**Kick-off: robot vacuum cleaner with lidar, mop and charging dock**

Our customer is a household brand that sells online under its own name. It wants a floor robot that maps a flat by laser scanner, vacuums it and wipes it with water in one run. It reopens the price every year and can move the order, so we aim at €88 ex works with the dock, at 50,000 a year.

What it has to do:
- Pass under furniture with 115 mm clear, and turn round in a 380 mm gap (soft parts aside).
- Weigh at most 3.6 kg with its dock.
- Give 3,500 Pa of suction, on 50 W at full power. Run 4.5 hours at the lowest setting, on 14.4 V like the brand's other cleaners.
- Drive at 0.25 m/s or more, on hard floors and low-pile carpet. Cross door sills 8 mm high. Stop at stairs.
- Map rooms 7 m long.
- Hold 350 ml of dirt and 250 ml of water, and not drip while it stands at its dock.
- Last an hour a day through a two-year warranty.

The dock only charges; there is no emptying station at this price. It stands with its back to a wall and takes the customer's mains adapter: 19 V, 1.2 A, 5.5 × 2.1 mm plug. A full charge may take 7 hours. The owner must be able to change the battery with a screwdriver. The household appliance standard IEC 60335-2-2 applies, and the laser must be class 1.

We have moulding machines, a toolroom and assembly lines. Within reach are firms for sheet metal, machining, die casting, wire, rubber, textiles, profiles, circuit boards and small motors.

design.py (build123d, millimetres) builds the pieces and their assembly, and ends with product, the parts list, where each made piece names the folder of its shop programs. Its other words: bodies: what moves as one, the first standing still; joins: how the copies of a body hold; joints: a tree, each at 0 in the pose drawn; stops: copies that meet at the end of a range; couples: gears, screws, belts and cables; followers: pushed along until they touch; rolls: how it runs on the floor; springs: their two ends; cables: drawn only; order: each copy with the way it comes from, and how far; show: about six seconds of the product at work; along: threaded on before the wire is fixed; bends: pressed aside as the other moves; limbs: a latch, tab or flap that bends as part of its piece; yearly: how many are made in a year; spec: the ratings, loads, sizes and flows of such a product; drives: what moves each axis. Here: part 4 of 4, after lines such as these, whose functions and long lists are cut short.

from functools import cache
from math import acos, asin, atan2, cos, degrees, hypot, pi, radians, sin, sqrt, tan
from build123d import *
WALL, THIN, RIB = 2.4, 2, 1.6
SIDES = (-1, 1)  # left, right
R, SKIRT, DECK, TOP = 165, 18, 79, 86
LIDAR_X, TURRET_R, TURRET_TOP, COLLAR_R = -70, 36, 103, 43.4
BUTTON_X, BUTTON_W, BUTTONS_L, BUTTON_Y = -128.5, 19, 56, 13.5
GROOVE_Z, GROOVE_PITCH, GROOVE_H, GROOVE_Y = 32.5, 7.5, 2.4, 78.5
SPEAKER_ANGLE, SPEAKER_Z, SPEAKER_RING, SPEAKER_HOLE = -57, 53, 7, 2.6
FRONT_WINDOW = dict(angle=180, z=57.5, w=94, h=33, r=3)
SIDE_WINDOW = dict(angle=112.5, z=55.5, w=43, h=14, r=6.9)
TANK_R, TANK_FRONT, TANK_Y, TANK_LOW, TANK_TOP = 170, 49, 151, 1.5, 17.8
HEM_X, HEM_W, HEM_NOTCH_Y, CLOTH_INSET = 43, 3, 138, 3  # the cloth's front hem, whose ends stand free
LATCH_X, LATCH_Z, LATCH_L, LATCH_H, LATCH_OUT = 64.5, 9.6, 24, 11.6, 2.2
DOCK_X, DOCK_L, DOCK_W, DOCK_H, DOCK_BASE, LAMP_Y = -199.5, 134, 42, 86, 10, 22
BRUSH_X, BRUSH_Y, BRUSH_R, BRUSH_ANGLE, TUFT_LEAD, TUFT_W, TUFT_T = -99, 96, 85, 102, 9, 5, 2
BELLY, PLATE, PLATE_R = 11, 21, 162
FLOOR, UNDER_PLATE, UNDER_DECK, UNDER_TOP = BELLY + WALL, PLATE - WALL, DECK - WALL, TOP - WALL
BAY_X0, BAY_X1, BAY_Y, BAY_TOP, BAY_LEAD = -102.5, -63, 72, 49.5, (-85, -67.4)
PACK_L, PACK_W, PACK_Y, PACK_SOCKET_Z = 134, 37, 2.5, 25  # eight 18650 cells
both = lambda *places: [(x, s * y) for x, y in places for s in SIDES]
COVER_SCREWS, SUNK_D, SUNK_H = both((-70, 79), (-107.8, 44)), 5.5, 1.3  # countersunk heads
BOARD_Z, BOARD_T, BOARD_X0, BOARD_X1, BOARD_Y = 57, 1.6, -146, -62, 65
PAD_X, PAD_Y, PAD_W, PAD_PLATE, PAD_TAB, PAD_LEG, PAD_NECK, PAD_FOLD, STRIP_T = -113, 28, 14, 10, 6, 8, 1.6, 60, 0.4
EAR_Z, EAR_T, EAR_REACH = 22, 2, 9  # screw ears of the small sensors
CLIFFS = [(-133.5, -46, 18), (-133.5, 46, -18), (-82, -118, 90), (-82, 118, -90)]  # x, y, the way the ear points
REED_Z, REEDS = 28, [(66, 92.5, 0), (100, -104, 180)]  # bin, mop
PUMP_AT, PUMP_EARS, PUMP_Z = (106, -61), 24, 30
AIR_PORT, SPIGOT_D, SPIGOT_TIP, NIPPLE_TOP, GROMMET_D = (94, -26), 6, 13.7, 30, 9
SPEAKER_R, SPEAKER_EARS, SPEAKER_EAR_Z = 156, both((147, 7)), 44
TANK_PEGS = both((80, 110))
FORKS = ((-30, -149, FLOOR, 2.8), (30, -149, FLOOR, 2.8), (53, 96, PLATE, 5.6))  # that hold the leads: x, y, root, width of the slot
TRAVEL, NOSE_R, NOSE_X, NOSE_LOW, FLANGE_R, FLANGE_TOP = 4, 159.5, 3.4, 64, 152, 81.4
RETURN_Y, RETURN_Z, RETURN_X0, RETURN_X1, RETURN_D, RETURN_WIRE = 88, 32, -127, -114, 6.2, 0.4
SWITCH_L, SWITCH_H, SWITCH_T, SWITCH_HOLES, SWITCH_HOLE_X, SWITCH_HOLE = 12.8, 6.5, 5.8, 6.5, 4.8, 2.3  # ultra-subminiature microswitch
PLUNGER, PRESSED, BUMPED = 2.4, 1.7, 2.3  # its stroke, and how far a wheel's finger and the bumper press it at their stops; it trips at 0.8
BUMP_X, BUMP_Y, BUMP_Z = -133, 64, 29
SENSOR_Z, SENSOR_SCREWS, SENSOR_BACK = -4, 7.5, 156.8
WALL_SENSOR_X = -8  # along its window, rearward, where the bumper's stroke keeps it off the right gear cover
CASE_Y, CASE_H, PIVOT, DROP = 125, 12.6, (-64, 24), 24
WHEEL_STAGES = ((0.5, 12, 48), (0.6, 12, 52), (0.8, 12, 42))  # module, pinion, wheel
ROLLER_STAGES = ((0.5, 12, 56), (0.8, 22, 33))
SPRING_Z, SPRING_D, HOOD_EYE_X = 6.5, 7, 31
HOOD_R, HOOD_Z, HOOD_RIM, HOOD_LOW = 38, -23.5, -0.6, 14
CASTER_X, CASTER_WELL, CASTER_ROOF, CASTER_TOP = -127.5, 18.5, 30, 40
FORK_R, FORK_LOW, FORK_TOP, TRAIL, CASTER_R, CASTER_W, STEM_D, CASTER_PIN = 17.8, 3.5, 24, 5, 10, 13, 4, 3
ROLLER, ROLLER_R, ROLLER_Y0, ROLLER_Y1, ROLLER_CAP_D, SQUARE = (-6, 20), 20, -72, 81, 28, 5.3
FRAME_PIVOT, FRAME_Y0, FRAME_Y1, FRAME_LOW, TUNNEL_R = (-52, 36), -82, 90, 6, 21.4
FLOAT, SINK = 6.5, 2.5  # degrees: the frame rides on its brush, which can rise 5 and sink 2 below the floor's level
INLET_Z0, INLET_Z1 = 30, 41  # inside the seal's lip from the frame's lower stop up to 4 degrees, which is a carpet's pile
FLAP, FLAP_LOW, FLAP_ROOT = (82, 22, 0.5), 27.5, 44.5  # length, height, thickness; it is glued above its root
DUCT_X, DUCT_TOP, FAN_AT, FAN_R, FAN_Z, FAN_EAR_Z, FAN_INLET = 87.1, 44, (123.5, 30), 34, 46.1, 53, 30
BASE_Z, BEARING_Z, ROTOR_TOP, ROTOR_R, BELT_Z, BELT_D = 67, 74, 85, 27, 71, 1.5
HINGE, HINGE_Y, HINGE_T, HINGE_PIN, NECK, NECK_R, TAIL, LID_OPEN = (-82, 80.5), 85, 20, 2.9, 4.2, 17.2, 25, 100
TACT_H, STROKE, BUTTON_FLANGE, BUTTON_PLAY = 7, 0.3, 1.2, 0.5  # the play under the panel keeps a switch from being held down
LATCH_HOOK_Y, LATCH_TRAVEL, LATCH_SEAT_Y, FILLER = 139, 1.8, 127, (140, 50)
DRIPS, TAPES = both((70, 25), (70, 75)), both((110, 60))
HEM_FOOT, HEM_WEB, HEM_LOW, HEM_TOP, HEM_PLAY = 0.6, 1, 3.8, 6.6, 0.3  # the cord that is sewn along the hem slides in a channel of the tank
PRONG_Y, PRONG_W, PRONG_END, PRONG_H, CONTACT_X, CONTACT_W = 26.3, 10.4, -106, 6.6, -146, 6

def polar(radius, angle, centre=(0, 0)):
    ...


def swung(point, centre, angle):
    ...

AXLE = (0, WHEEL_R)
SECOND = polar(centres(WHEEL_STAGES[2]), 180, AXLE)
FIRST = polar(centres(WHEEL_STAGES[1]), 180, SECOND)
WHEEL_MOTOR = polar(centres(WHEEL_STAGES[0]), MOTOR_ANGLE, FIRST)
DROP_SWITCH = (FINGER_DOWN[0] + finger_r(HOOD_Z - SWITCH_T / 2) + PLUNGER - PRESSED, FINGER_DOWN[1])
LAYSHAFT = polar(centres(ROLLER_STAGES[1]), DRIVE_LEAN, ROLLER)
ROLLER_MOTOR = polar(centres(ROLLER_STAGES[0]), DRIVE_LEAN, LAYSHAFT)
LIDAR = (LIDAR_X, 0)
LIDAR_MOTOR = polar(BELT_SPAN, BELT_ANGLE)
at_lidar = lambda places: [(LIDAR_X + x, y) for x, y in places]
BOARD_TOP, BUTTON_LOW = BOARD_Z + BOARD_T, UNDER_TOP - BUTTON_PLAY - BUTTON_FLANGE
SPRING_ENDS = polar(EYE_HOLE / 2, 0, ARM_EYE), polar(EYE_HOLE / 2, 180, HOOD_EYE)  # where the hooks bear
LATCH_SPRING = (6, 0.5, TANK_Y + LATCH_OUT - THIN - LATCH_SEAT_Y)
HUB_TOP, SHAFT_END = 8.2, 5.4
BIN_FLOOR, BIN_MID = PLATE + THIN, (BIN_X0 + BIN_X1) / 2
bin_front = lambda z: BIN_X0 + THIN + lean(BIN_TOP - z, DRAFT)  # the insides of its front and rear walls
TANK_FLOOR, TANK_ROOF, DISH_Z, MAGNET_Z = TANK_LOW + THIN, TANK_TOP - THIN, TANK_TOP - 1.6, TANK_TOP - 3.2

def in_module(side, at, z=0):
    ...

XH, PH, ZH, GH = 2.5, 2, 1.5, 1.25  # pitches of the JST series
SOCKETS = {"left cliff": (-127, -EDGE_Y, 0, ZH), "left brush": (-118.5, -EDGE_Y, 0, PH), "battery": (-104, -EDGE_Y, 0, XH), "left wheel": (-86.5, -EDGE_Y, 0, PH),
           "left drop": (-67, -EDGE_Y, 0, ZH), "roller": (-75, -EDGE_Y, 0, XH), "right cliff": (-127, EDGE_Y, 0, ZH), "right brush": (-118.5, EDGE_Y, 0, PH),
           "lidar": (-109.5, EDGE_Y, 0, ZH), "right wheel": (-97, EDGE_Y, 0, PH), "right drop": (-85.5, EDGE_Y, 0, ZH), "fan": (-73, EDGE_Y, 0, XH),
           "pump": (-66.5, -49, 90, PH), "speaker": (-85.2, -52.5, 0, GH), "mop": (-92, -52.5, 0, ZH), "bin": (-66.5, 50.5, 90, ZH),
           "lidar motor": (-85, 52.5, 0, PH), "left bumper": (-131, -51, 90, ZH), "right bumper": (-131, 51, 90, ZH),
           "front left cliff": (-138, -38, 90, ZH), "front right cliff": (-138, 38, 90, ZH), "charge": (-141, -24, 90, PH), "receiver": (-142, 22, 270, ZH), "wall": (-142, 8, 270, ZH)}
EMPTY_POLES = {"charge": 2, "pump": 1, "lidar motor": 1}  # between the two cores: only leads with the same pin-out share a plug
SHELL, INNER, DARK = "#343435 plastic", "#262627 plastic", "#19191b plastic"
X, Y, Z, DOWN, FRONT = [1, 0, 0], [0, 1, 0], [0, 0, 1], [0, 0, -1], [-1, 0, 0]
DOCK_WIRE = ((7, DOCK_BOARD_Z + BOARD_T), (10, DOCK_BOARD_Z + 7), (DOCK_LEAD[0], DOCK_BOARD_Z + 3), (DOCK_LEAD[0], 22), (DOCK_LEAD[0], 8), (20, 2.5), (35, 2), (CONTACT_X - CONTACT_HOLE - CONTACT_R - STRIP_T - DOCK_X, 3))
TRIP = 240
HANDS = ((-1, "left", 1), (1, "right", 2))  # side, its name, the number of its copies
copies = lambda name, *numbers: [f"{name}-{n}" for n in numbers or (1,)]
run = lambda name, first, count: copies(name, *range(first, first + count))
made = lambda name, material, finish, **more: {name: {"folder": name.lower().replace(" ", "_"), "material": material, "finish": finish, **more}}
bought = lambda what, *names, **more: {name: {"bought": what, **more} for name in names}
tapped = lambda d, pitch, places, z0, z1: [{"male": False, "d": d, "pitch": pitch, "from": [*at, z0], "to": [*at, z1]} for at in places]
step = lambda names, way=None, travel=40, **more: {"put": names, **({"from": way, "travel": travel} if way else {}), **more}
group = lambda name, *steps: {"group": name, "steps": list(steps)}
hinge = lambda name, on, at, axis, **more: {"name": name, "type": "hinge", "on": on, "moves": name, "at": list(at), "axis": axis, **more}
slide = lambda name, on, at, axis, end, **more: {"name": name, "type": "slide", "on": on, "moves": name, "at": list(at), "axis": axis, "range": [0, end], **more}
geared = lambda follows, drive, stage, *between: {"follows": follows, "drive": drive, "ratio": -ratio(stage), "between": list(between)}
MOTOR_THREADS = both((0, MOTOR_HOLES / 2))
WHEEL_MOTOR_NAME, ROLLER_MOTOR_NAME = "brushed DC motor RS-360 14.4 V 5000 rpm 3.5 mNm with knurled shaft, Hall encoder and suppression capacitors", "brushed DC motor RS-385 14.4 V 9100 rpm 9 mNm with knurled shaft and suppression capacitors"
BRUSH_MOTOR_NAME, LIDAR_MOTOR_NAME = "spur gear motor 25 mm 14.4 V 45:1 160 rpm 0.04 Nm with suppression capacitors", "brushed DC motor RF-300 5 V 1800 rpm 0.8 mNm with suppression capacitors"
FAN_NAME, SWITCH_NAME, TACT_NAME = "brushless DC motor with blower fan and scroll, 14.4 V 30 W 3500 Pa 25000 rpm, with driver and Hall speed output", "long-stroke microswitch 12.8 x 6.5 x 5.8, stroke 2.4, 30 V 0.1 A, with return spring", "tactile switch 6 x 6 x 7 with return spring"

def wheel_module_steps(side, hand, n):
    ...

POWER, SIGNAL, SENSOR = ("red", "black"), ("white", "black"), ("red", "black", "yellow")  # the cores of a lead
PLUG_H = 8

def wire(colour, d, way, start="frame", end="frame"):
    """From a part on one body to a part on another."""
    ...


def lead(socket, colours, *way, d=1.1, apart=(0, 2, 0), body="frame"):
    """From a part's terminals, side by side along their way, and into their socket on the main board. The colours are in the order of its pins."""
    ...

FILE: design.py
def side_leads(s, hand):
    front_cliff, side_cliff = CLIFFS[s > 0], CLIFFS[2 + (s > 0)]
    wheel_x, drop_x = (SOCKETS[f"{hand} {name}"][0] for name in ("wheel", "drop"))
    pin = polar(s * PH * (1 + EMPTY_POLES["charge"]) / 2, 90, SOCKETS["charge"])
    return [*lead(f"{hand} wheel", (*POWER, "orange", "grey", "yellow"), in_module(s, WHEEL_MOTOR, -38.6), (-57, s * 83, 45), (-63, s * 80, 51), (-68, s * 73, 56), (-74, s * 70, 59), (wheel_x + 4, s * 70, 65), (wheel_x, s * 66, 70), apart=(-2 * s, 0, 0), body=f"{hand} arm"),
            *lead(f"{hand} drop", SIGNAL, (DROP_SWITCH[0] + SWITCH_H + 2.8, s * 98.6, DROP_SWITCH[1]), (-33, s * 96, 66), (-37, s * 86, 70), (-40, s * 72, 72), (-50, s * 65, 73), (drop_x + 6, s * 64, 73), apart=(0, 0, 10)),
            *lead(f"{hand} brush", POWER[::s], (BRUSH_X, s * BRUSH_Y, FLOOR + 38), (-102, s * 92, 61), (-106, s * 75, 70), (-113, s * 63, 71), apart=(0, 16, 0)),  # crossed on the left, which turns the other way
            *lead(f"{hand} cliff", SENSOR, (*side_cliff[:2], EAR_Z + EAR_T), (-88, s * 119, 40), (-110, s * 108, 52), (-123, s * 86, 62), (-126, s * 67, 70), apart=(2 * s, 0, 0)),
            *lead(f"front {hand} cliff", SENSOR, (*front_cliff[:2], EAR_Z + EAR_T), (-141, s * 46, 40), (-145, s * 45, 56), (-143, s * 42, 67), apart=(0, -2, 0)),
            *lead(f"{hand} bumper", SIGNAL, (BUMP_X + SWITCH_H + 2.8, s * BUMP_Y, BUMP_Z + SWITCH_T / 2), (-122, s * 64, 40), (-130, s * 68, 50), (-134, s * 69, 59), (-133, s * 58, 69), apart=(0, 10, 0)),
            wire(POWER[s > 0], 1.4, [(PAD_X, s * (PAD_Y + 2.5), FLOOR + 2.8), (-115, s * 32, 32), (-130, s * 24, 46), (-146, s * 12 - 14, 51), (-150, pin[1], 58), (-147, pin[1], 67),
                                     (*pin, BOARD_TOP + PLUG_H), (*pin, BOARD_TOP + 0.5)])]


def rear_lead(socket, height, apart, *start):
    """From the left rear, forward outside the wheel module."""
    x, y, *_ = SOCKETS[socket]
    return lead(socket, ("grey", "black"), *start, (48, -145, height), *((*fork[:2], height) for fork in FORKS[1::-1]), (-55, -146, height), (-76, -134, height), (-80, -108, height + 1), (-86, -84, height + 2),
                (-99, -78, height + 11), (-98, -70, height + 20), (-84, -67, height + 29), (x - 1, y - 7, 72), d=1, apart=apart)


ROBOT_STEPS = [
    step(copies("Chassis")), step(run("Charge pad", 1, 2), DOWN),
    group("caster", step(copies("Caster fork")), step(copies("Caster stem"), DOWN), step(copies("Caster wheel"), DOWN), step(copies("Caster axle"), Y)),
    step(["@caster"], DOWN, 50), step(copies("Caster clip"), [0, -1, 0], 8),
    step(run("Cliff sensor", 1, 4), Z, 70), step(run("Reed switch", 1, 2), Z, 70), step(copies("Speaker"), Z, 70), step(copies("Air pump"), Z, 70), step(run("Ear screw", 1, 10), Z, 70),
    *[step([f"Brush motor-{n}", f"Brush shaft-{n}"], Z, 70) for n in (1, 2)], step(run("Brush motor screw", 1, 4), DOWN),
    *[step([f"Bumper switch-{n}", f"Bumper plunger-{n}"], Z, 70) for n in (1, 2)], step(run("Switch screw", 3, 2), Z, 70),
    *[part for s, hand, n in HANDS for part in (wheel_module_steps(s, hand, n), step([f"@{hand} wheel module"], Z, 90))], step(run("Hood screw", 1, 6), Z, 70),
    group("roller unit",
          step(copies("Roller frame")), step(copies("Inlet bellows"), X),
          group("roller", step(copies("Roller core")), step(copies("Roller drive cap"), [0, -1, 0]), step(run("Roller flap", 1, 3), Y, 170), step(run("Roller bristles", 1, 3), Y, 170), step(copies("Roller cap"), Y),
                step(["Idle bearing inner ring-1", "Idle bearing outer ring-1"], Y), step(copies("Bearing holder"), Y)),
          step(["@roller"], DOWN, 50),
          group("roller drive", step(copies("Roller gearcase")), step(["Drive bearing inner ring-1", "Drive bearing outer ring-1"], Y), step(["Gear pin-5"], [0, -1, 0]),
                step(["Roller motor-1", "Roller armature-1"], Y), step(run("Motor screw", 5, 2), [0, -1, 0]),
                group("roller cover", step(copies("Roller gear cover")), step(["Outer bush-3"], Y)),
                *(step([name], [0, -1, 0]) for name in ("Pinion-3", "Lay gear-1", "Roller gear-1", "@roller cover", "Drive screw-1"))),
          step(["@roller drive"], [0, -1, 0], 60), step(run("Drive screw", 2, 2), [0, -1, 0])),
    step(["@roller unit"], Z, 90), step(run("Pivot cap", 1, 2), Z, 70), step(run("Cap screw", 1, 2), Z, 70),
    group("duct", step(copies("Fan duct")), step(copies("Bin gasket"), FRONT), step(copies("Fan gasket"), Z)), step(["@duct"], Z, 70),
    step(["Fan housing-1", "Fan impeller-1"], Z, 70), step(run("Fan screw", 1, 2), Z, 70), step(copies("Exhaust foam"), Z, 70),
    # The battery's lead is passed up through the bay's roof before the board goes on
    group("main board", step(copies("Main board")), *(step([f"Button switch-{n}", f"Button switch stem-{n}"], Z) for n in (1, 2))), step(["@main board"], Z), step(run("Board screw", 1, 5), Z),
    group("bin", step(copies("Bin")), step(["Magnet-1"], Z, 70), step(copies("Inlet flap"), path=[[5, 0, 0], [0, 0, 60]]), group("filter", step(copies("Filter")), step(copies("Filter gasket"), X)), step(["@filter"], Z, 70),
          step(copies("Bin lid"), Z)), step(["@bin"], Z, 70),
    group("top",
          step(copies("Top shell")), step(run("Deck magnet", 1, 2), Z), step(copies("Turret collar"), Z), step(copies("Turret cap"), Z), step(run("Turret screw", 1, 3), DOWN, 70),
          group("lid", step(copies("Lid")), step(run("Hinge arm", 1, 2), DOWN), step(run("Lid magnet", 1, 2), DOWN)), step(["@lid"], Z),
          step(run("Button", 1, 2), Z), step(copies("Front panel"), Z), step(run("Panel screw", 1, 4), DOWN, 70),
          group("lidar", step(copies("Lidar base")), step(copies("Lidar sender coil"), Z), step(["Lidar bearing inner ring-1", "Lidar bearing outer ring-1"], Z),
                step(["Lidar motor-1", "Lidar armature-1"], DOWN), step(run("Lidar motor screw", 1, 2), Z), step(copies("Lidar pulley"), Z),
                group("lidar rotor", step(copies("Lidar rotor")), step(copies("Lidar receiver coil"), DOWN), step(copies("Scanner head"), Z), step(run("Head screw", 1, 2), Z)),
                step(["@lidar rotor"], Z), step(copies("Lidar belt"), in_place="wound")),  # a closed ring, stretched over its pulleys
          step(["@lidar"], DOWN, 90), step(run("Lidar screw", 1, 4), DOWN, 70)),
    # The lidar's two leads are long enough to be plugged in while the top stands on edge beside the chassis
    step(["@top"], Z, 90), step(run("Shell screw", 1, 8), DOWN, 70),
    group("bumper", step(copies("Bumper")), step(run("Bumper spring", 1, 2), X), step(copies("Bumper band"), FRONT), step(copies("Front window"), X), step(copies("Side window"), [*polar(1, SIDE_WINDOW["angle"]), 0]),
          step(copies("Infrared receiver"), X), step(run("Window screw", 1, 2), X), *(step(names, [*polar(-1, SIDE_WINDOW["angle"]), 0]) for names in (copies("Wall sensor"), run("Window screw", 3, 2)))),
    step(["@bumper"], FRONT, 180), step(copies("Bumper strip"), DOWN), step(run("Strip screw", 1, 6), DOWN),
    group("battery", step(copies("Battery")), step(copies("Battery pad"), Z)), step(["@battery"], DOWN, 60), step(copies("Battery cover"), DOWN), step(run("Cover screw", 1, 4), DOWN),
    group("guard", step(copies("Roller guard")), step(copies("Scraper"), FRONT, 10)), step(["@guard"], DOWN),
    *[part for _, hand, n in HANDS for part in (group(f"{hand} brush", step(copies(f"{hand.capitalize()} brush hub")), step(run("Brush tuft", 3 * n - 2, 3), DOWN)), step([f"@{hand} brush"], DOWN), step(copies("Hub screw", n), DOWN))],
]

product = {
    "name": "Robot vacuum cleaner with lidar, mop and charging dock",
    "yearly": 50000,
    "pieces": {
        **made("Chassis", "ABS", INNER), **made("Top shell", "PC-ABS", SHELL), **made("Front panel", "PC-ABS", SHELL), **made("Lid", "PC-ABS", SHELL), **made("Hinge arm", "PC-ABS", INNER),
        **made("Button", "PC", "#262628 plastic"), **made("Turret collar", "PC-ABS", SHELL), **made("Turret cap", "PC-ABS", SHELL),
        **made("Lidar base", "ABS", INNER), **made("Lidar rotor", "ABS", DARK), **made("Lidar pulley", "acetal (POM)", "white plastic"),
        **made("Bumper", "PC-ABS", SHELL), **made("Bumper band", "rubber EPDM", "#1f1f20 rubber"), **made("Bumper strip", "PA6-GF30", INNER),
        # Both windows and the dock's sleeve are of a dark grade that lets infrared through
        **made("Front window", "PC", "#222224 plastic"), **made("Side window", "PC", "#222224 plastic"), **made("Bumper spring", "spring steel", "steel"),
        **made("Left hood", "ABS", INNER), **made("Right hood", "ABS", INNER), **made("Left gearcase", "PA6-GF30", INNER), **made("Right gearcase", "PA6-GF30", INNER),
        **made("Left gear cover", "PA6-GF30", INNER), **made("Right gear cover", "PA6-GF30", INNER),
        **made("Pinion", "acetal (POM)", "white plastic"), **made("First gear", "PA6", "ivory plastic"), **made("Second gear", "acetal (POM)", "white plastic"), **made("Output gear", "PA6", "ivory plastic"),
        **made("Wheel", "ABS", INNER), **made("Tyre", "TPE", "black rubber"), **made("Wheel axle", "cold-heading steel C10C", "zinc steel"), **made("Pivot pin", "cold-heading steel C10C", "zinc steel"),
        **made("Wheel spring", "spring steel", "steel"),
        **made("Caster fork", "acetal (POM)", INNER), **made("Caster wheel", "PA6", "light grey plastic"), **made("Caster stem", "cold-heading steel C10C", "zinc steel"),
        **made("Caster axle", "cold-heading steel C10C", "zinc steel"),
        **made("Roller frame", "ABS", INNER), **made("Pivot cap", "acetal (POM)", "white plastic"), **made("Roller gearcase", "PA6-GF30", "grey plastic"), **made("Roller gear cover", "PA6-GF30", "grey plastic"),
        **made("Lay gear", "PA6", "ivory plastic"), **made("Roller gear", "acetal (POM)", "white plastic"), **made("Roller core", "ABS", "grey plastic"), **made("Roller flap", "rubber EPDM", "#c8481e rubber"),
        **made("Roller cap", "acetal (POM)", "grey plastic"), **made("Roller drive cap", "acetal (POM)", "grey plastic"), **made("Bearing holder", "acetal (POM)", "grey plastic"), **made("Roller guard", "ABS", "grey plastic"),
        **made("Scraper", "rubber EPDM", "black rubber"), **made("Inlet bellows", "rubber EPDM", "black rubber"), **made("Left brush hub", "PA6", DARK), **made("Right brush hub", "PA6", DARK),
        **made("Bin", "PC", "clear"), **made("Bin lid", "PC", "clear"), **made("Inlet flap", "rubber EPDM", "black rubber"), **made("Fan duct", "ABS", INNER),
        **made("Bin gasket", "foam", "dark grey foam"), **made("Fan gasket", "foam", "dark grey foam"), **made("Filter gasket", "foam", "dark grey foam"),
        **made("Exhaust foam", "foam", "black foam"), **made("Battery pad", "foam", "black foam"),
        **made("Main board", "FR4", "green"), **made("Battery cover", "ABS", INNER), **made("Charge pad", "brass C260", "nickel", set=True),
        **made("Tank", "ABS", SHELL), **made("Tank floor", "ABS", SHELL), **made("Filler plug", "silicone", "grey rubber"), **made("Air seal", "silicone", "grey rubber"),
        **made("Mop latch", "acetal (POM)", "#242426 plastic"),
        **made("Latch spring", "stainless steel 304", "stainless steel"), **made("Mop cloth", "fabric", "grey fabric"), **made("Hem cord", "PVC", "grey plastic"),
        **made("Dock base", "ABS", SHELL), **made("Dock sleeve", "PC", "#2c2c2e plastic"), **made("Dock top", "PC", "#58585a plastic"), **made("Dock board", "FR4", "green"),
        **made("Dock contact", "phosphor bronze", "nickel", flexible=True),
        # The tapping screws have a 30 degree thread for plastics, and the machine screws a nylon locking patch
        **bought("TAPPING 2.9x9.5", "Shell screw", "Turret screw", "Lidar screw", "Hood screw", "Cap screw", "Fan screw", "Dock screw"),
        **bought("countersunk tapping screw ISO 7050 2.9 x 9.5", "Cover screw", material="steel", finish="zinc steel", grams=0.4, threads=[{"male": True, "d": 2.9, "pitch": -1.1, "from": [0, 0, -SUNK_H], "to": [0, 0, -9.5]}]),
        **bought("TAPPING 2.2x6.5", "Panel screw", "Head screw", "Strip screw", "Window screw", "Board screw", "Ear screw", "Dock board screw", "Contact screw"),
        **bought("TAPPING 2.2x9.5", "Gearcase screw", "Drive screw"), **bought("TAPPING 2.2x13", "Switch screw"),
        **bought("ISO7045 M2x5", "Lidar motor screw", "Hub screw"), **bought("ISO7045 M2.5x5", "Motor screw"), **bought("ISO7045 M3x6", "Brush motor screw"),
        **bought("ISO2338 2x16", "Gear pin"), **bought("DIN6799 3.2", "Caster clip", "Pivot clip"),
        **bought("BEARING 6804", "Lidar bearing inner ring", "Lidar bearing outer ring"), **bought("BEARING 6800", "Drive bearing inner ring", "Drive bearing outer ring"),
        **bought("BEARING 684", "Idle bearing inner ring", "Idle bearing outer ring"), **bought("MAGNET 6x3", "Magnet", "Lid magnet", "Deck magnet"),
        **bought("oiled sintered bush 5 x 8 x 12", "Inner bush", material="sintered bronze", finish="bronze", grams=2.5), **bought("oiled sintered bush 4 x 8 x 4", "Outer bush", material="sintered bronze", finish="bronze", grams=1),
        **bought(WHEEL_MOTOR_NAME, "Wheel motor", finish="zinc steel", grams=42, threads=tapped(2.5, 0.45, MOTOR_THREADS, 0, -3.5)), **bought(WHEEL_MOTOR_NAME, "Wheel armature", finish="copper", grams=20),
        **bought(ROLLER_MOTOR_NAME, "Roller motor", finish="zinc steel", grams=48, threads=tapped(2.5, 0.45, MOTOR_THREADS, 0, -3.5)), **bought(ROLLER_MOTOR_NAME, "Roller armature", finish="copper", grams=27),
        **bought(LIDAR_MOTOR_NAME, "Lidar motor", finish="zinc steel", grams=15, threads=tapped(2, 0.4, MOTOR_THREADS, 0, -3.5)), **bought(LIDAR_MOTOR_NAME, "Lidar armature", finish="copper", grams=7),
        **bought(BRUSH_MOTOR_NAME, "Brush motor", finish="zinc steel", grams=58, threads=tapped(3, 0.5, both((0, 8.5)), 0, 5)),
        **bought(BRUSH_MOTOR_NAME, "Brush shaft", finish="steel", grams=2, threads=tapped(2, 0.4, [(0, 0)], SHAFT_END - FLOOR, SHAFT_END - FLOOR + 6)),
        **bought(FAN_NAME, "Fan housing", finish="white plastic", grams=115), **bought(FAN_NAME, "Fan impeller", finish="white plastic", grams=30),
        **bought(SWITCH_NAME, "Bumper switch", "Drop switch", finish="black plastic", grams=0.5), **bought(SWITCH_NAME, "Bumper plunger", "Drop plunger", finish="red plastic", grams=0.05),
        **bought(TACT_NAME, "Button switch", finish="black plastic", grams=0.25), **bought(TACT_NAME, "Button switch stem", finish="black plastic", grams=0.05),
        **bought("laser triangulation range finder head, 5 V 1 W, 8 m", "Scanner head", finish="#111112 plastic", grams=32),
        **bought("wireless power sender coil 5 V with optical data link and angle encoder", "Lidar sender coil", finish="copper", grams=6), **bought("wireless power receiver coil 5 V", "Lidar receiver coil", finish="copper", grams=2),
        **bought("round belt 65 x 1.5, nitrile rubber, 209 long and stretched to 216", "Lidar belt", material="rubber NBR", finish="black rubber", grams=0.5),
        **bought("infrared receiver module 3.3 V, three eyes", "Infrared receiver", finish="green plastic", grams=3), **bought("infrared distance sensor module 3.3 V", "Wall sensor", finish="green plastic", grams=2),
        **bought("infrared cliff sensor module 3.3 V", "Cliff sensor", finish="black plastic", grams=2), **bought("reed switch module 30 V 0.1 A, upright reed, closes at 1.5 mT", "Reed switch", finish="black plastic", grams=1),
        **bought("box speaker 8 ohm 1 W", "Speaker", finish="black plastic", grams=12), **bought("diaphragm air pump 5 V 0.8 W, 200 ml/min at 100 mbar, with check valve", "Air pump", finish="light grey plastic", grams=22),
        **bought("lithium-ion battery 14.4 V 5.2 Ah, 4S2P 18650, with protection board, thermistor and 7-pole socket", "Battery", finish="#1e78d2 plastic", grams=400),
        **bought("pleated HEPA filter 110 x 49 x 10 in a wedge frame", "Filter", finish="white plastic", grams=14),
        **bought("nylon bristle tuft 5 x 2 x 79", "Brush tuft", material="PA6", finish="#1c1c1d plastic", grams=0.5, flexible=True),
        **bought("nylon strip brush 2.5 x 10.5 x 150 with a T-foot", "Roller bristles", material="PA6", finish="black plastic", grams=3),
        **bought("silicone slit valve 6 x 1.2, self-closing, opens at 35 mbar", "Outlet valve", "Air valve", material="silicone", finish="white rubber", grams=0.03),
        **bought("self-adhesive PTFE membrane vent 10 x 0.3, 20 ml/min of air at 35 mbar", "Vent membrane", finish="white plastic", grams=0.03),
        **bought("self-adhesive hook tape 20 x 60", "Hook tape", material="PA6", finish="black plastic", grams=0.5), **bought("self-adhesive rubber foot 6 x 1.5", "Dock foot", material="rubber", finish="black rubber", grams=0.1),
        **bought("acrylic light pipe 3 x 42", "Light pipe", material="acrylic", finish="#101012 plastic", grams=0.5),
    },
    # The guard, the roller, the bin's lid, the filter and the filler plug come off by hand for cleaning; here they stay with their bodies
    "bodies": {
        "frame": copies("Chassis"),
        "lid": ["Lid-1", *run("Hinge arm", 1, 2), *run("Lid magnet", 1, 2)],
        "lidar": ["Lidar rotor-1", "Lidar bearing outer ring-1", "Lidar receiver coil-1", "Scanner head-1", *run("Head screw", 1, 2)],
        "lidar motor": ["Lidar armature-1", "Lidar pulley-1"],
        "bumper": ["Bumper-1", "Bumper band-1", "Bumper strip-1", "Front window-1", "Side window-1", "Infrared receiver-1", "Wall sensor-1", *run("Strip screw", 1, 6), *run("Window screw", 1, 4), *run("Bumper spring", 1, 2)],
        "caster": ["Caster fork-1", "Caster axle-1", "Caster stem-1", "Caster clip-1"],
        "caster wheel": ["Caster wheel-1"],
        "roller frame": ["Roller frame-1", "Roller gearcase-1", "Roller gear cover-1", "Roller motor-1", "Gear pin-5", "Outer bush-3", "Drive bearing outer ring-1", "Idle bearing outer ring-1", "Bearing holder-1",
                         "Roller guard-1", "Scraper-1", "Inlet bellows-1", *run("Drive screw", 1, 3), *run("Motor screw", 5, 2)],
        "roller": ["Roller core-1", *run("Roller flap", 1, 3), "Roller drive cap-1", "Roller cap-1", "Roller gear-1", "Drive bearing inner ring-1", "Idle bearing inner ring-1", *run("Roller bristles", 1, 3)],
        "lay gear": ["Lay gear-1"],
        "roller motor": ["Roller armature-1", "Pinion-3"],
        "fan": ["Fan impeller-1"],
        "bin": ["Bin-1", "Bin lid-1", "Inlet flap-1", "Filter-1", "Filter gasket-1", "Magnet-1"],
        "tank": ["Tank-1", "Tank floor-1", "Filler plug-1", "Vent membrane-1", "Air seal-1", "Air valve-1", *run("Outlet valve", 1, 4), "Magnet-2", *run("Hook tape", 1, 2), *run("Latch spring", 1, 2)],
        "cloth": ["Mop cloth-1", "Hem cord-1"],
        "dock": ["Dock base-1", "Dock sleeve-1", "Dock top-1", "Dock board-1", "Light pipe-1", *run("Dock foot", 1, 4), *(copy for name in ("Dock screw", "Dock board screw", "Dock contact", "Contact screw") for copy in run(name, 1, 2))],
        **{f"{hand} {name}": members for _, hand, n in HANDS for name, members in {
            "arm": [f"{hand.capitalize()} gearcase-1", f"{hand.capitalize()} gear cover-1", f"Wheel motor-{n}", f"Inner bush-{n}", f"Outer bush-{n}", *run("Gear pin", 2 * n - 1, 2), *run("Motor screw", 2 * n - 1, 2), *run("Gearcase screw", 3 * n - 2, 3)],
            "wheel": [f"Wheel-{n}", f"Tyre-{n}", f"Wheel axle-{n}", f"Output gear-{n}"],
            "second gear": [f"Second gear-{n}"], "first gear": [f"First gear-{n}"], "wheel motor": [f"Wheel armature-{n}", f"Pinion-{n}"],
            "brush": [f"Brush shaft-{n}", f"{hand.capitalize()} brush hub-1", f"Hub screw-{n}", *run("Brush tuft", 3 * n - 2, 3)],
            "button": [f"Button-{n}", f"Button switch stem-{n}"], "latch": [f"Mop latch-{n}"], "drop plunger": [f"Drop plunger-{n}"], "bumper plunger": [f"Bumper plunger-{n}"]}.items()},
    },
    # Welds are ultrasonic; their ridges of 0.3 melt away and aren't drawn
    "joins": [
        ["Lidar bearing inner ring-1", "Lidar base-1", "press"], ["Lidar bearing outer ring-1", "Lidar rotor-1", "press"], ["Lidar sender coil-1", "Lidar base-1", "glue"],
        ["Lidar receiver coil-1", "Lidar rotor-1", "glue"], ["Lidar pulley-1", "Lidar armature-1", "press"],
        ["Bumper band-1", "Bumper-1", "glue"], ["Front window-1", "Bumper-1", "weld"], ["Side window-1", "Bumper-1", "weld"],
        ["Caster axle-1", "Caster fork-1", "press"], ["Caster stem-1", "Caster fork-1", "press"], ["Caster clip-1", "Caster stem-1", "snap"],
        ["Gear pin-5", "Roller gearcase-1", "press"], ["Outer bush-3", "Roller gear cover-1", "press"], ["Pinion-3", "Roller armature-1", "press"], ["Drive bearing outer ring-1", "Roller gearcase-1", "press"], ["Drive bearing inner ring-1", "Roller gear-1", "press"],
        ["Idle bearing outer ring-1", "Bearing holder-1", "press"], ["Idle bearing inner ring-1", "Roller cap-1", "press"], ["Roller cap-1", "Roller core-1", "press"], ["Roller drive cap-1", "Roller core-1", "press"],
        ["Roller guard-1", "Roller frame-1", "snap"], ["Scraper-1", "Roller guard-1", "glue"], ["Inlet bellows-1", "Roller frame-1", "glue"],
        # The bin's lid has no gasket: its deep skirt is a labyrinth, and suction draws it shut
        ["Bin lid-1", "Bin-1", "snap"], ["Inlet flap-1", "Bin-1", "glue"], ["Magnet-1", "Bin-1", "glue"], ["Fan duct-1", "Chassis-1", "weld"], ["Bin gasket-1", "Fan duct-1", "glue"], ["Fan gasket-1", "Fan duct-1", "glue"],
        ["Filter gasket-1", "Filter-1", "glue"], ["Exhaust foam-1", "Chassis-1", "glue"], ["Battery pad-1", "Battery-1", "glue"],
        ["Tank floor-1", "Tank-1", "weld"], ["Filler plug-1", "Tank-1", "press"], ["Air seal-1", "Tank-1", "press"], ["Magnet-2", "Tank-1", "glue"], ["Vent membrane-1", "Tank-1", "glue"],
        ["Air valve-1", "Air seal-1", "press"], *[[valve, "Tank floor-1", "press"] for valve in run("Outlet valve", 1, 4)], ["Hem cord-1", "Mop cloth-1", "sew"],
        ["Dock top-1", "Dock sleeve-1", "glue"], ["Light pipe-1", "Dock sleeve-1", "glue"], *[[foot, "Dock base-1", "glue"] for foot in run("Dock foot", 1, 4)],
        *[join for _, hand, n in HANDS for case in [hand.capitalize()] for join in (
            [f"Hinge arm-{n}", "Lid-1", "weld"], [f"Button switch-{n}", "Main board-1", "solder"], [f"Button-{n}", f"Button switch stem-{n}", "rests"],
            [f"Pivot pin-{n}", f"{case} hood-1", "press"], [f"Pivot clip-{n}", f"Pivot pin-{n}", "snap"], [f"Bumper spring-{n}", "Bumper-1", "press"],
            [f"Lid magnet-{n}", "Lid-1", "glue"], [f"Deck magnet-{n}", "Top shell-1", "glue"],
            [f"Inner bush-{n}", f"{case} gearcase-1", "press"], [f"Outer bush-{n}", f"{case} gear cover-1", "press"], *([pin, f"{case} gearcase-1", "press"] for pin in run("Gear pin", 2 * n - 1, 2)),
            [f"Pinion-{n}", f"Wheel armature-{n}", "press"], [f"Output gear-{n}", f"Wheel axle-{n}", "press"], [f"Wheel-{n}", f"Wheel axle-{n}", "press"], [f"Tyre-{n}", f"Wheel-{n}", "overmould"],
            # A charge pad's legs are folded over, not upset
            *([tuft, f"{case} brush hub-1", "glue"] for tuft in run("Brush tuft", 3 * n - 2, 3)), [f"Charge pad-{n}", "Chassis-1", "stake"], [f"Hook tape-{n}", "Tank floor-1", "glue"])],
    ],
    "joints": [
        hinge("lid", "frame", (HINGE[0], 0, HINGE[1]), [0, -1, 0], range=[0, LID_OPEN], holds_by="hand"),  # shut, its magnets hold it
        hinge("lidar", "frame", (*LIDAR, BEARING_Z), Z), hinge("lidar motor", "frame", (*at_lidar([LIDAR_MOTOR])[0], BASE_Z), Z),
        slide("bumper", "frame", (-R, 0, DECK), X, TRAVEL),  # struck off centre it yaws about the far stop instead, and trips only the near switch
        hinge("caster", "frame", (CASTER_X, 0, CASTER_ROOF), Z), hinge("caster wheel", "caster", (CASTER_X + TRAIL, 0, CASTER_R), Y),
        hinge("roller frame", "frame", (FRAME_PIVOT[0], 0, FRAME_PIVOT[1]), [0, -1, 0], range=[-SINK, FLOAT], lifted=True, holds_by="load"),
        *[hinge(name, "roller frame", (at[0], FRAME_Y0, at[1]), [0, -1, 0]) for name, at in (("roller", ROLLER), ("lay gear", LAYSHAFT), ("roller motor", ROLLER_MOTOR))],
        hinge("fan", "frame", (*FAN_AT, FAN_Z + 20), DOWN),
        slide("bin", "frame", (BIN_MID, 0, PLATE), Z, 70, comes_out=True, after={"lid": LID_OPEN}, holds_by="hand"),  # the shut lid keeps it in its well
        slide("tank", "frame", (*TANK_PEGS[0], PLATE), DOWN, 10, comes_out=True, lifted=True, after={"left latch": LATCH_TRAVEL, "right latch": LATCH_TRAVEL}, holds_by=["Mop latch-1", "Chassis-1"]),
        slide("cloth", "tank", (HEM_X, 0, HEM_LOW), Y, 2 * TANK_Y, loose=True),  # its tail is peeled off the hook tape, and its hem drawn out sideways
        slide("dock", "frame", (PAD_X, 0, BELLY), FRONT, TRIP, loose=True),
        *[joint for s, hand, _ in HANDS for joint in (
            hinge(f"{hand} arm", "frame", in_module(s, PIVOT), Y, range=[0, DROP], lifted=True, holds_by="load"),
            *(hinge(f"{hand} {name}", f"{hand} arm", in_module(s, at), Y) for name, at in (("wheel", AXLE), ("second gear", SECOND), ("first gear", FIRST), ("wheel motor", WHEEL_MOTOR))),
            hinge(f"{hand} brush", "frame", (BRUSH_X, s * BRUSH_Y, FLOOR), [0, 0, s]),
            slide(f"{hand} button", "frame", (BUTTON_X, s * BUTTON_Y, TOP), DOWN, STROKE),  # its spring and its upper stop are inside the switch
            slide(f"{hand} latch", "tank", (LATCH_X, s * TANK_Y, LATCH_Z), [0, -s, 0], LATCH_TRAVEL),
            slide(f"{hand} drop plunger", "frame", in_module(s, DROP_SWITCH, HOOD_Z - SWITCH_T / 2), X, PLUNGER),
            slide(f"{hand} bumper plunger", "frame", (BUMP_X, s * BUMP_Y, BUMP_Z + SWITCH_T / 2), X, PLUNGER))],
    ],
    "stops": [
        {"joint": "lid", "at": 0, "between": ["Lid-1", "Top shell-1"]}, {"joint": "lid", "at": LID_OPEN, "between": ["Hinge arm-1", "Top shell-1"]},
        *[{"joint": "bumper", "at": end, "between": ["Bumper strip-1", "Chassis-1"]} for end in (0, TRAVEL)],
        {"joint": "roller frame", "at": -SINK, "between": ["Roller frame-1", "Chassis-1"]}, {"joint": "roller frame", "at": FLOAT, "between": ["Roller frame-1", "Top shell-1"]},
        {"joint": "bin", "at": 0, "between": ["Bin-1", "Chassis-1"]}, {"joint": "tank", "at": 0, "between": ["Tank-1", "Chassis-1"]},
        *[stop for _, hand, n in HANDS for stop in (
            *({"joint": f"{hand} arm", "at": end, "between": [f"{hand.capitalize()} gearcase-1", f"{hand.capitalize()} hood-1"]} for end in (0, DROP)),
            *({"joint": f"{hand} latch", "at": end, "between": [f"Mop latch-{n}", "Tank-1"]} for end in (0, LATCH_TRAVEL)),
            {"joint": f"{hand} button", "at": STROKE, "between": [f"Button switch stem-{n}", f"Button switch-{n}"]})],
    ],
    # Each train is listed from its output back to its motor, which is what drives it; gears, pins and the caster's stem are greased
    "couples": [
        {"follows": "lidar motor", "drive": "lidar", "between": ["Lidar pulley-1", "Lidar rotor-1"], "belt": "Lidar belt-1"},
        geared("lay gear", "roller", ROLLER_STAGES[1], "Lay gear-1", "Roller gear-1"), geared("roller motor", "lay gear", ROLLER_STAGES[0], "Pinion-3", "Lay gear-1"),
        *[couple for _, hand, n in HANDS for couple in (
            geared(f"{hand} second gear", f"{hand} wheel", WHEEL_STAGES[2], f"Second gear-{n}", f"Output gear-{n}"),
            geared(f"{hand} first gear", f"{hand} second gear", WHEEL_STAGES[1], f"First gear-{n}", f"Second gear-{n}"),
            geared(f"{hand} wheel motor", f"{hand} first gear", WHEEL_STAGES[0], f"Pinion-{n}", f"First gear-{n}"))],
    ],
    "followers": [follower for _, hand, n in HANDS for follower in (
        {"joint": f"{hand} drop plunger", "between": [f"Drop plunger-{n}", f"{hand.capitalize()} gearcase-1"], "toward": -1},
        {"joint": f"{hand} bumper plunger", "between": [f"Bumper plunger-{n}", "Bumper-1"], "toward": -1})],
    "drives": [
        *[{"joint": f"{hand} wheel", "by": [f"Wheel motor-{n}", f"Wheel armature-{n}"], "rated": 0.15, "peak": 0.7, "speed": 490} for _, hand, n in HANDS],
        *[{"joint": f"{hand} brush", "by": [f"Brush motor-{n}", f"Brush shaft-{n}"], "rated": 0.04, "peak": 0.15, "speed": 960} for _, hand, n in HANDS],
        {"joint": "roller", "by": ["Roller motor-1", "Roller armature-1"], "rated": 0.05, "peak": 0.25, "speed": 7800},
        {"joint": "lidar", "by": ["Lidar motor-1", "Lidar armature-1"], "rated": 0.004, "peak": 0.012, "speed": 1800},
        {"joint": "fan", "by": ["Fan housing-1", "Fan impeller-1"], "rated": 0.009, "peak": 0.03, "speed": 150000},
    ],
    "rolls": {"along": FRONT, "wheels": [["left wheel", "Tyre-1"], ["right wheel", "Tyre-2"], ["caster wheel", "Caster wheel-1"]]},
    "springs": [spring for s, hand, n in HANDS for spring in (
        {"copy": f"Wheel spring-{n}", "from": [f"{hand} arm", in_module(s, SPRING_ENDS[0], SPRING_Z)], "to": ["frame", in_module(s, SPRING_ENDS[1], SPRING_Z)]},
        {"copy": f"Bumper spring-{n}", "from": ["bumper", [RETURN_X0, s * RETURN_Y, RETURN_Z]], "to": ["frame", [RETURN_X1, s * RETURN_Y, RETURN_Z]]},
        {"copy": f"Latch spring-{n}", "from": ["tank", [LATCH_X, s * LATCH_SEAT_Y, LATCH_Z]], "to": [f"{hand} latch", [LATCH_X, s * (LATCH_SEAT_Y + LATCH_SPRING[2]), LATCH_Z]]})],
    "limbs": [{"name": "flap", "of": "Inlet flap-1", "box": [[-FLAP[0], -FLAP[1], -1], [FLAP[0], FLAP_ROOT - FLAP_LOW - FLAP[1] / 2, 2]], "at": [bin_front(FLAP_ROOT) + FLAP[2], 0, FLAP_ROOT], "axis": [0, -1, 0], "range": [0, 70]}],
    "bends": [["Inlet bellows-1", "Bin-1"]],  # the lip is drawn free, about 1 into the bin's wall

    # Rails. The dock takes 19 V 1.2 A from a bought mains adapter, which isn't drawn. Its contacts give under 1 mA until it finds the robot's signature resistor on them.
    # Battery: 14.4 V, 8 A fused, three 3 A pins a pole. A BQ24610 charges it from the pads by itself, from flat: 0.1 A, then 1 A to 16.8 V, with the pack's thermistor and a timer.
    # Main switch: a MOSFET before all other rails, closed by the power button or the dock and held by the controller; open, the pack gives 0.04 mA. A shunt behind it shows the controller the whole draw, which it holds to 50 W by slowing the fan.
    # 14.4 V: wheel motors (a DRV8870 bridge each, 0.4 A, limited to 1.5 A), roller (a DRV8870, 0.9 A, limited to 3 A), side brushes (a MOSFET each, 0.15 A, and a shunt by which the controller finds a jam), fan (its own driver, 2.1 A; speed and tacho lines).
    # 5 V 2 A, step-down: lidar coil (high-side switch) and lidar motor (MOSFET), air pump (MOSFET), speaker amplifier.
    # 3.3 V 0.5 A: controller, navigation and Wi-Fi module, gyroscope, wheel encoders, infrared receiver; cliff and wall sensors (high-side switch); bumper, drop, reed and button switches go to inputs.
    # No brakes: the bridges short the wheel motors. No emergency stop: a button, a dropped wheel, a stalled motor or a cliff stops the drives. Each lead is named by its socket.
    # No wire crosses the lidar's bearing: power goes from coil to coil, and data by light along the axis. Plugs and cable ties aren't drawn
    "cables": [
        *[cable for s, hand, _ in HANDS for cable in side_leads(s, hand)],
        *lead("battery", (*["red"] * 3, "white", *["black"] * 3), *((BAY_LEAD[0], y, z) for y, z in ((-67.4, PACK_SOCKET_Z), (-67.8, 40), (-68, 50), (-69, 55))),
              (-92, -69.6, 55.5), (-101, -71, 56), (-105, -80, 60), (-104, -79, 68), (-104, -67, 72), d=1.3, apart=(XH, 0, 0)),
        *lead("roller", POWER, (ROLLER_MOTOR[0], FRAME_Y0 + 38, ROLLER_MOTOR[1] + 7), (-20, -39, 69), (-36, -52, 71), (-56, -58, 71), (-66, -60, 71), d=1.4, apart=(-12, 0, 0), body="roller frame"),
        *lead("fan", (*POWER, "blue", "yellow"), (FAN_AT[0], FAN_AT[1] + 17, 69), (114, 66, 68), (96, 94, 60), (70, 96, 52), (*FORKS[2][:2], 49), (36, 95.5, 50), (20, 94, 52), (-10, 92, 53), (-30, 72, 62), (-48, 61, 68), (-64, 60, 72), d=1.3, apart=(-2, 0, 0)),
        *lead("bin", SIGNAL, (REEDS[0][0] - 5, REEDS[0][1], 26), (58, 95, 36), (*FORKS[2][:2], 41), (40, 96, 43), (20, 95, 46), (-14, 88, 50), (-28, 64, 58), (-42, 59, 64), (-60, 54, 71), apart=(0, -4, 0)),
        *lead("lidar", (*SENSOR, "black"), (LIDAR_X + 5, 0, BEARING_Z - 1), (LIDAR_X + 5, 0, 66), (-58, 0, 61), (-44, 6, 60), (-24, 20, 62), (-6, 42, 64), (-2, 66, 68), (-14, 78, 70), (-34, 68, 73), (-52, 65.5, 74), (-80, 68, 74), (-102, 67, 73), apart=(0, 2, 0)),
        *[wire(POWER[s > 0], 0.8, [(LIDAR_X, s * 1.6, ROTOR_TOP - THIN - 0.5), (LIDAR_X, s * 1.5, ROTOR_TOP)], "lidar", "lidar") for s in SIDES],
        *lead("lidar motor", POWER, (*polar(12.2, 110, at_lidar([LIDAR_MOTOR])[0]), 57), (-49, 57, 55.5), (-36, 57, 55), (-20, 58, 56), (-16, 72, 60), (-28, 74, 66), (-42, 60, 72), (-58, 56, 74), (-77, 54, 73), apart=(-4, -1.5, 0)),
        *lead("receiver", (*SENSOR, "blue", "green"), (BOARD_T - SENSOR_BACK, 14, FRONT_WINDOW["z"] + SENSOR_Z), (-149, 12, 49), (-149, -2, 43), (-146, -18, 40), (-139, -14, 38), (-138, 10, 38), (-141, 28, 42), (-152, 28, 50), (-154, 24, 58), d=0.9, apart=(0, 1.5, 0), body="bumper"),
        *lead("wall", SENSOR, (*swung((SENSOR_BACK - BOARD_T, WALL_SENSOR_X), (0, 0), SIDE_WINDOW["angle"]), SIDE_WINDOW["z"] + 3), (-57, 139, 60), (-68, 138, 63), (-83, 130, 59), (-104, 114, 56), (-122, 96, 50), (-138, 72, 46), (-147, 44, 46), (-140, 20, 49), (-144, 4, 50), (-153, 4, 56), apart=(0, 0, 2), body="bumper"),
        *rear_lead("pump", 46, (6, 0, 0), (PUMP_AT[0], PUMP_AT[1] - 19, 38), (100, -92, 42), (76, -108, 46), (56, -114, 46)),
        *rear_lead("speaker", 43, (0, 0, 8), (*swung((SPEAKER_R, -15), (0, 0), SPEAKER_ANGLE), 52), (62, -142, 48)),
        *rear_lead("mop", 40, (0, -4, 0), (*REEDS[1][:2], REED_Z + EAR_T), (100, -104, 34), (76, -108, 41), (56, -117, 41)),
        {"d": 5, "finish": "clear", "through": [["frame", [PUMP_AT[0], PUMP_AT[1] + 13, PLATE + 27], Z], ["frame", [100, -37, 62]], ["frame", [*AIR_PORT, NIPPLE_TOP], DOWN]]},
        *[wire(POWER[s > 0], 1.3, [(DOCK_X + x, s * PRONG_Y, z) for x, z in DOCK_WIRE], "dock", "dock") for s in SIDES],
    ],
    # The tank is built aside and clipped on last; the dock is packed beside the robot
    "order": [
        step(copies("Tank")), step(["Magnet-2"], Z), step(copies("Vent membrane"), Z), step(copies("Filler plug"), Z), group("air seal", step(copies("Air seal")), step(copies("Air valve"), Z)), step(["@air seal"], Z),
        *(step(copies("Mop latch", n), path=[[0, -s * LATCH_TRAVEL, 0], [0, 0, -30]]) for s, _, n in HANDS),
        *(step(copies("Latch spring", n), DOWN) for n in (1, 2)), group("tank floor", step(copies("Tank floor")), step(run("Outlet valve", 1, 4), Z)), step(["@tank floor"], DOWN),
        step(run("Hook tape", 1, 2), DOWN), group("cloth", step(copies("Mop cloth")), step(copies("Hem cord"), Z)), step(["@cloth"], Y, 310),
        group("robot", *ROBOT_STEPS), step(["@robot"], Z, aside={f"Mop latch-{n}": [0, -s * LATCH_TRAVEL, 0] for s, _, n in HANDS}),
        group("dock", step(copies("Dock base")), step(run("Dock contact", 1, 2), Z), step(run("Contact screw", 1, 2), Z), step(copies("Dock board"), Z, 60), step(run("Dock board screw", 1, 2), Z, 60),
              group("dock sleeve", step(copies("Dock sleeve")), step(copies("Light pipe"), Z, 70), step(copies("Dock top"), Z)), step(["@dock sleeve"], Z, 90), step(run("Dock screw", 1, 2), DOWN, 70),
              step(run("Dock foot", 1, 4), DOWN)),
        step(["@dock"], DOWN),
    ],
    "show": [
        {"move": {"left button": STROKE}, "seconds": 0.3},
        {"move": {"left button": 0, "roll": -TRIP, "dock": TRIP, "lidar": 720, "fan": 1800}, "seconds": 1.3},
        {"move": {"roll": -TRIP / 2, "dock": TRIP / 2, "lidar": 2160, "fan": 5400, "roller": 2880, "left brush": 720, "right brush": 720}, "seconds": 2, "steady": True},
        {"move": {"bumper": TRAVEL, "roller frame": FLOAT}, "seconds": 0.3},
        {"move": {"bumper": 0, "roller frame": 0, "lid": LID_OPEN}, "seconds": 1},
        {"move": {"bin": 70}, "seconds": 0.8}, {"move": {"bin": 0}, "seconds": 0.6}, {"move": {"lid": 0, "roll": 0, "dock": 0}, "seconds": 1},
    ],
    "spec": {"grams": 3200, "volts": 14.4, "watts": 50, "run_hours": 4.5, "size": [None, None, TURRET_TOP],
             "flows": [{"of": "air", "bar": 0.035, "in": [ROLLER[0] + ROLLER_R, 0, INLET_Z0], "out": [R - 2, 0, GROOVE_Z + 3 * GROOVE_PITCH], "open": {"flap": 70}, "bore": 2},
                       {"of": "water", "bar": 0.05, "in": [*FILLER, TANK_FLOOR + 3], "out": [*DRIPS[0], TANK_LOW + 1], "bore": 1}]},
}
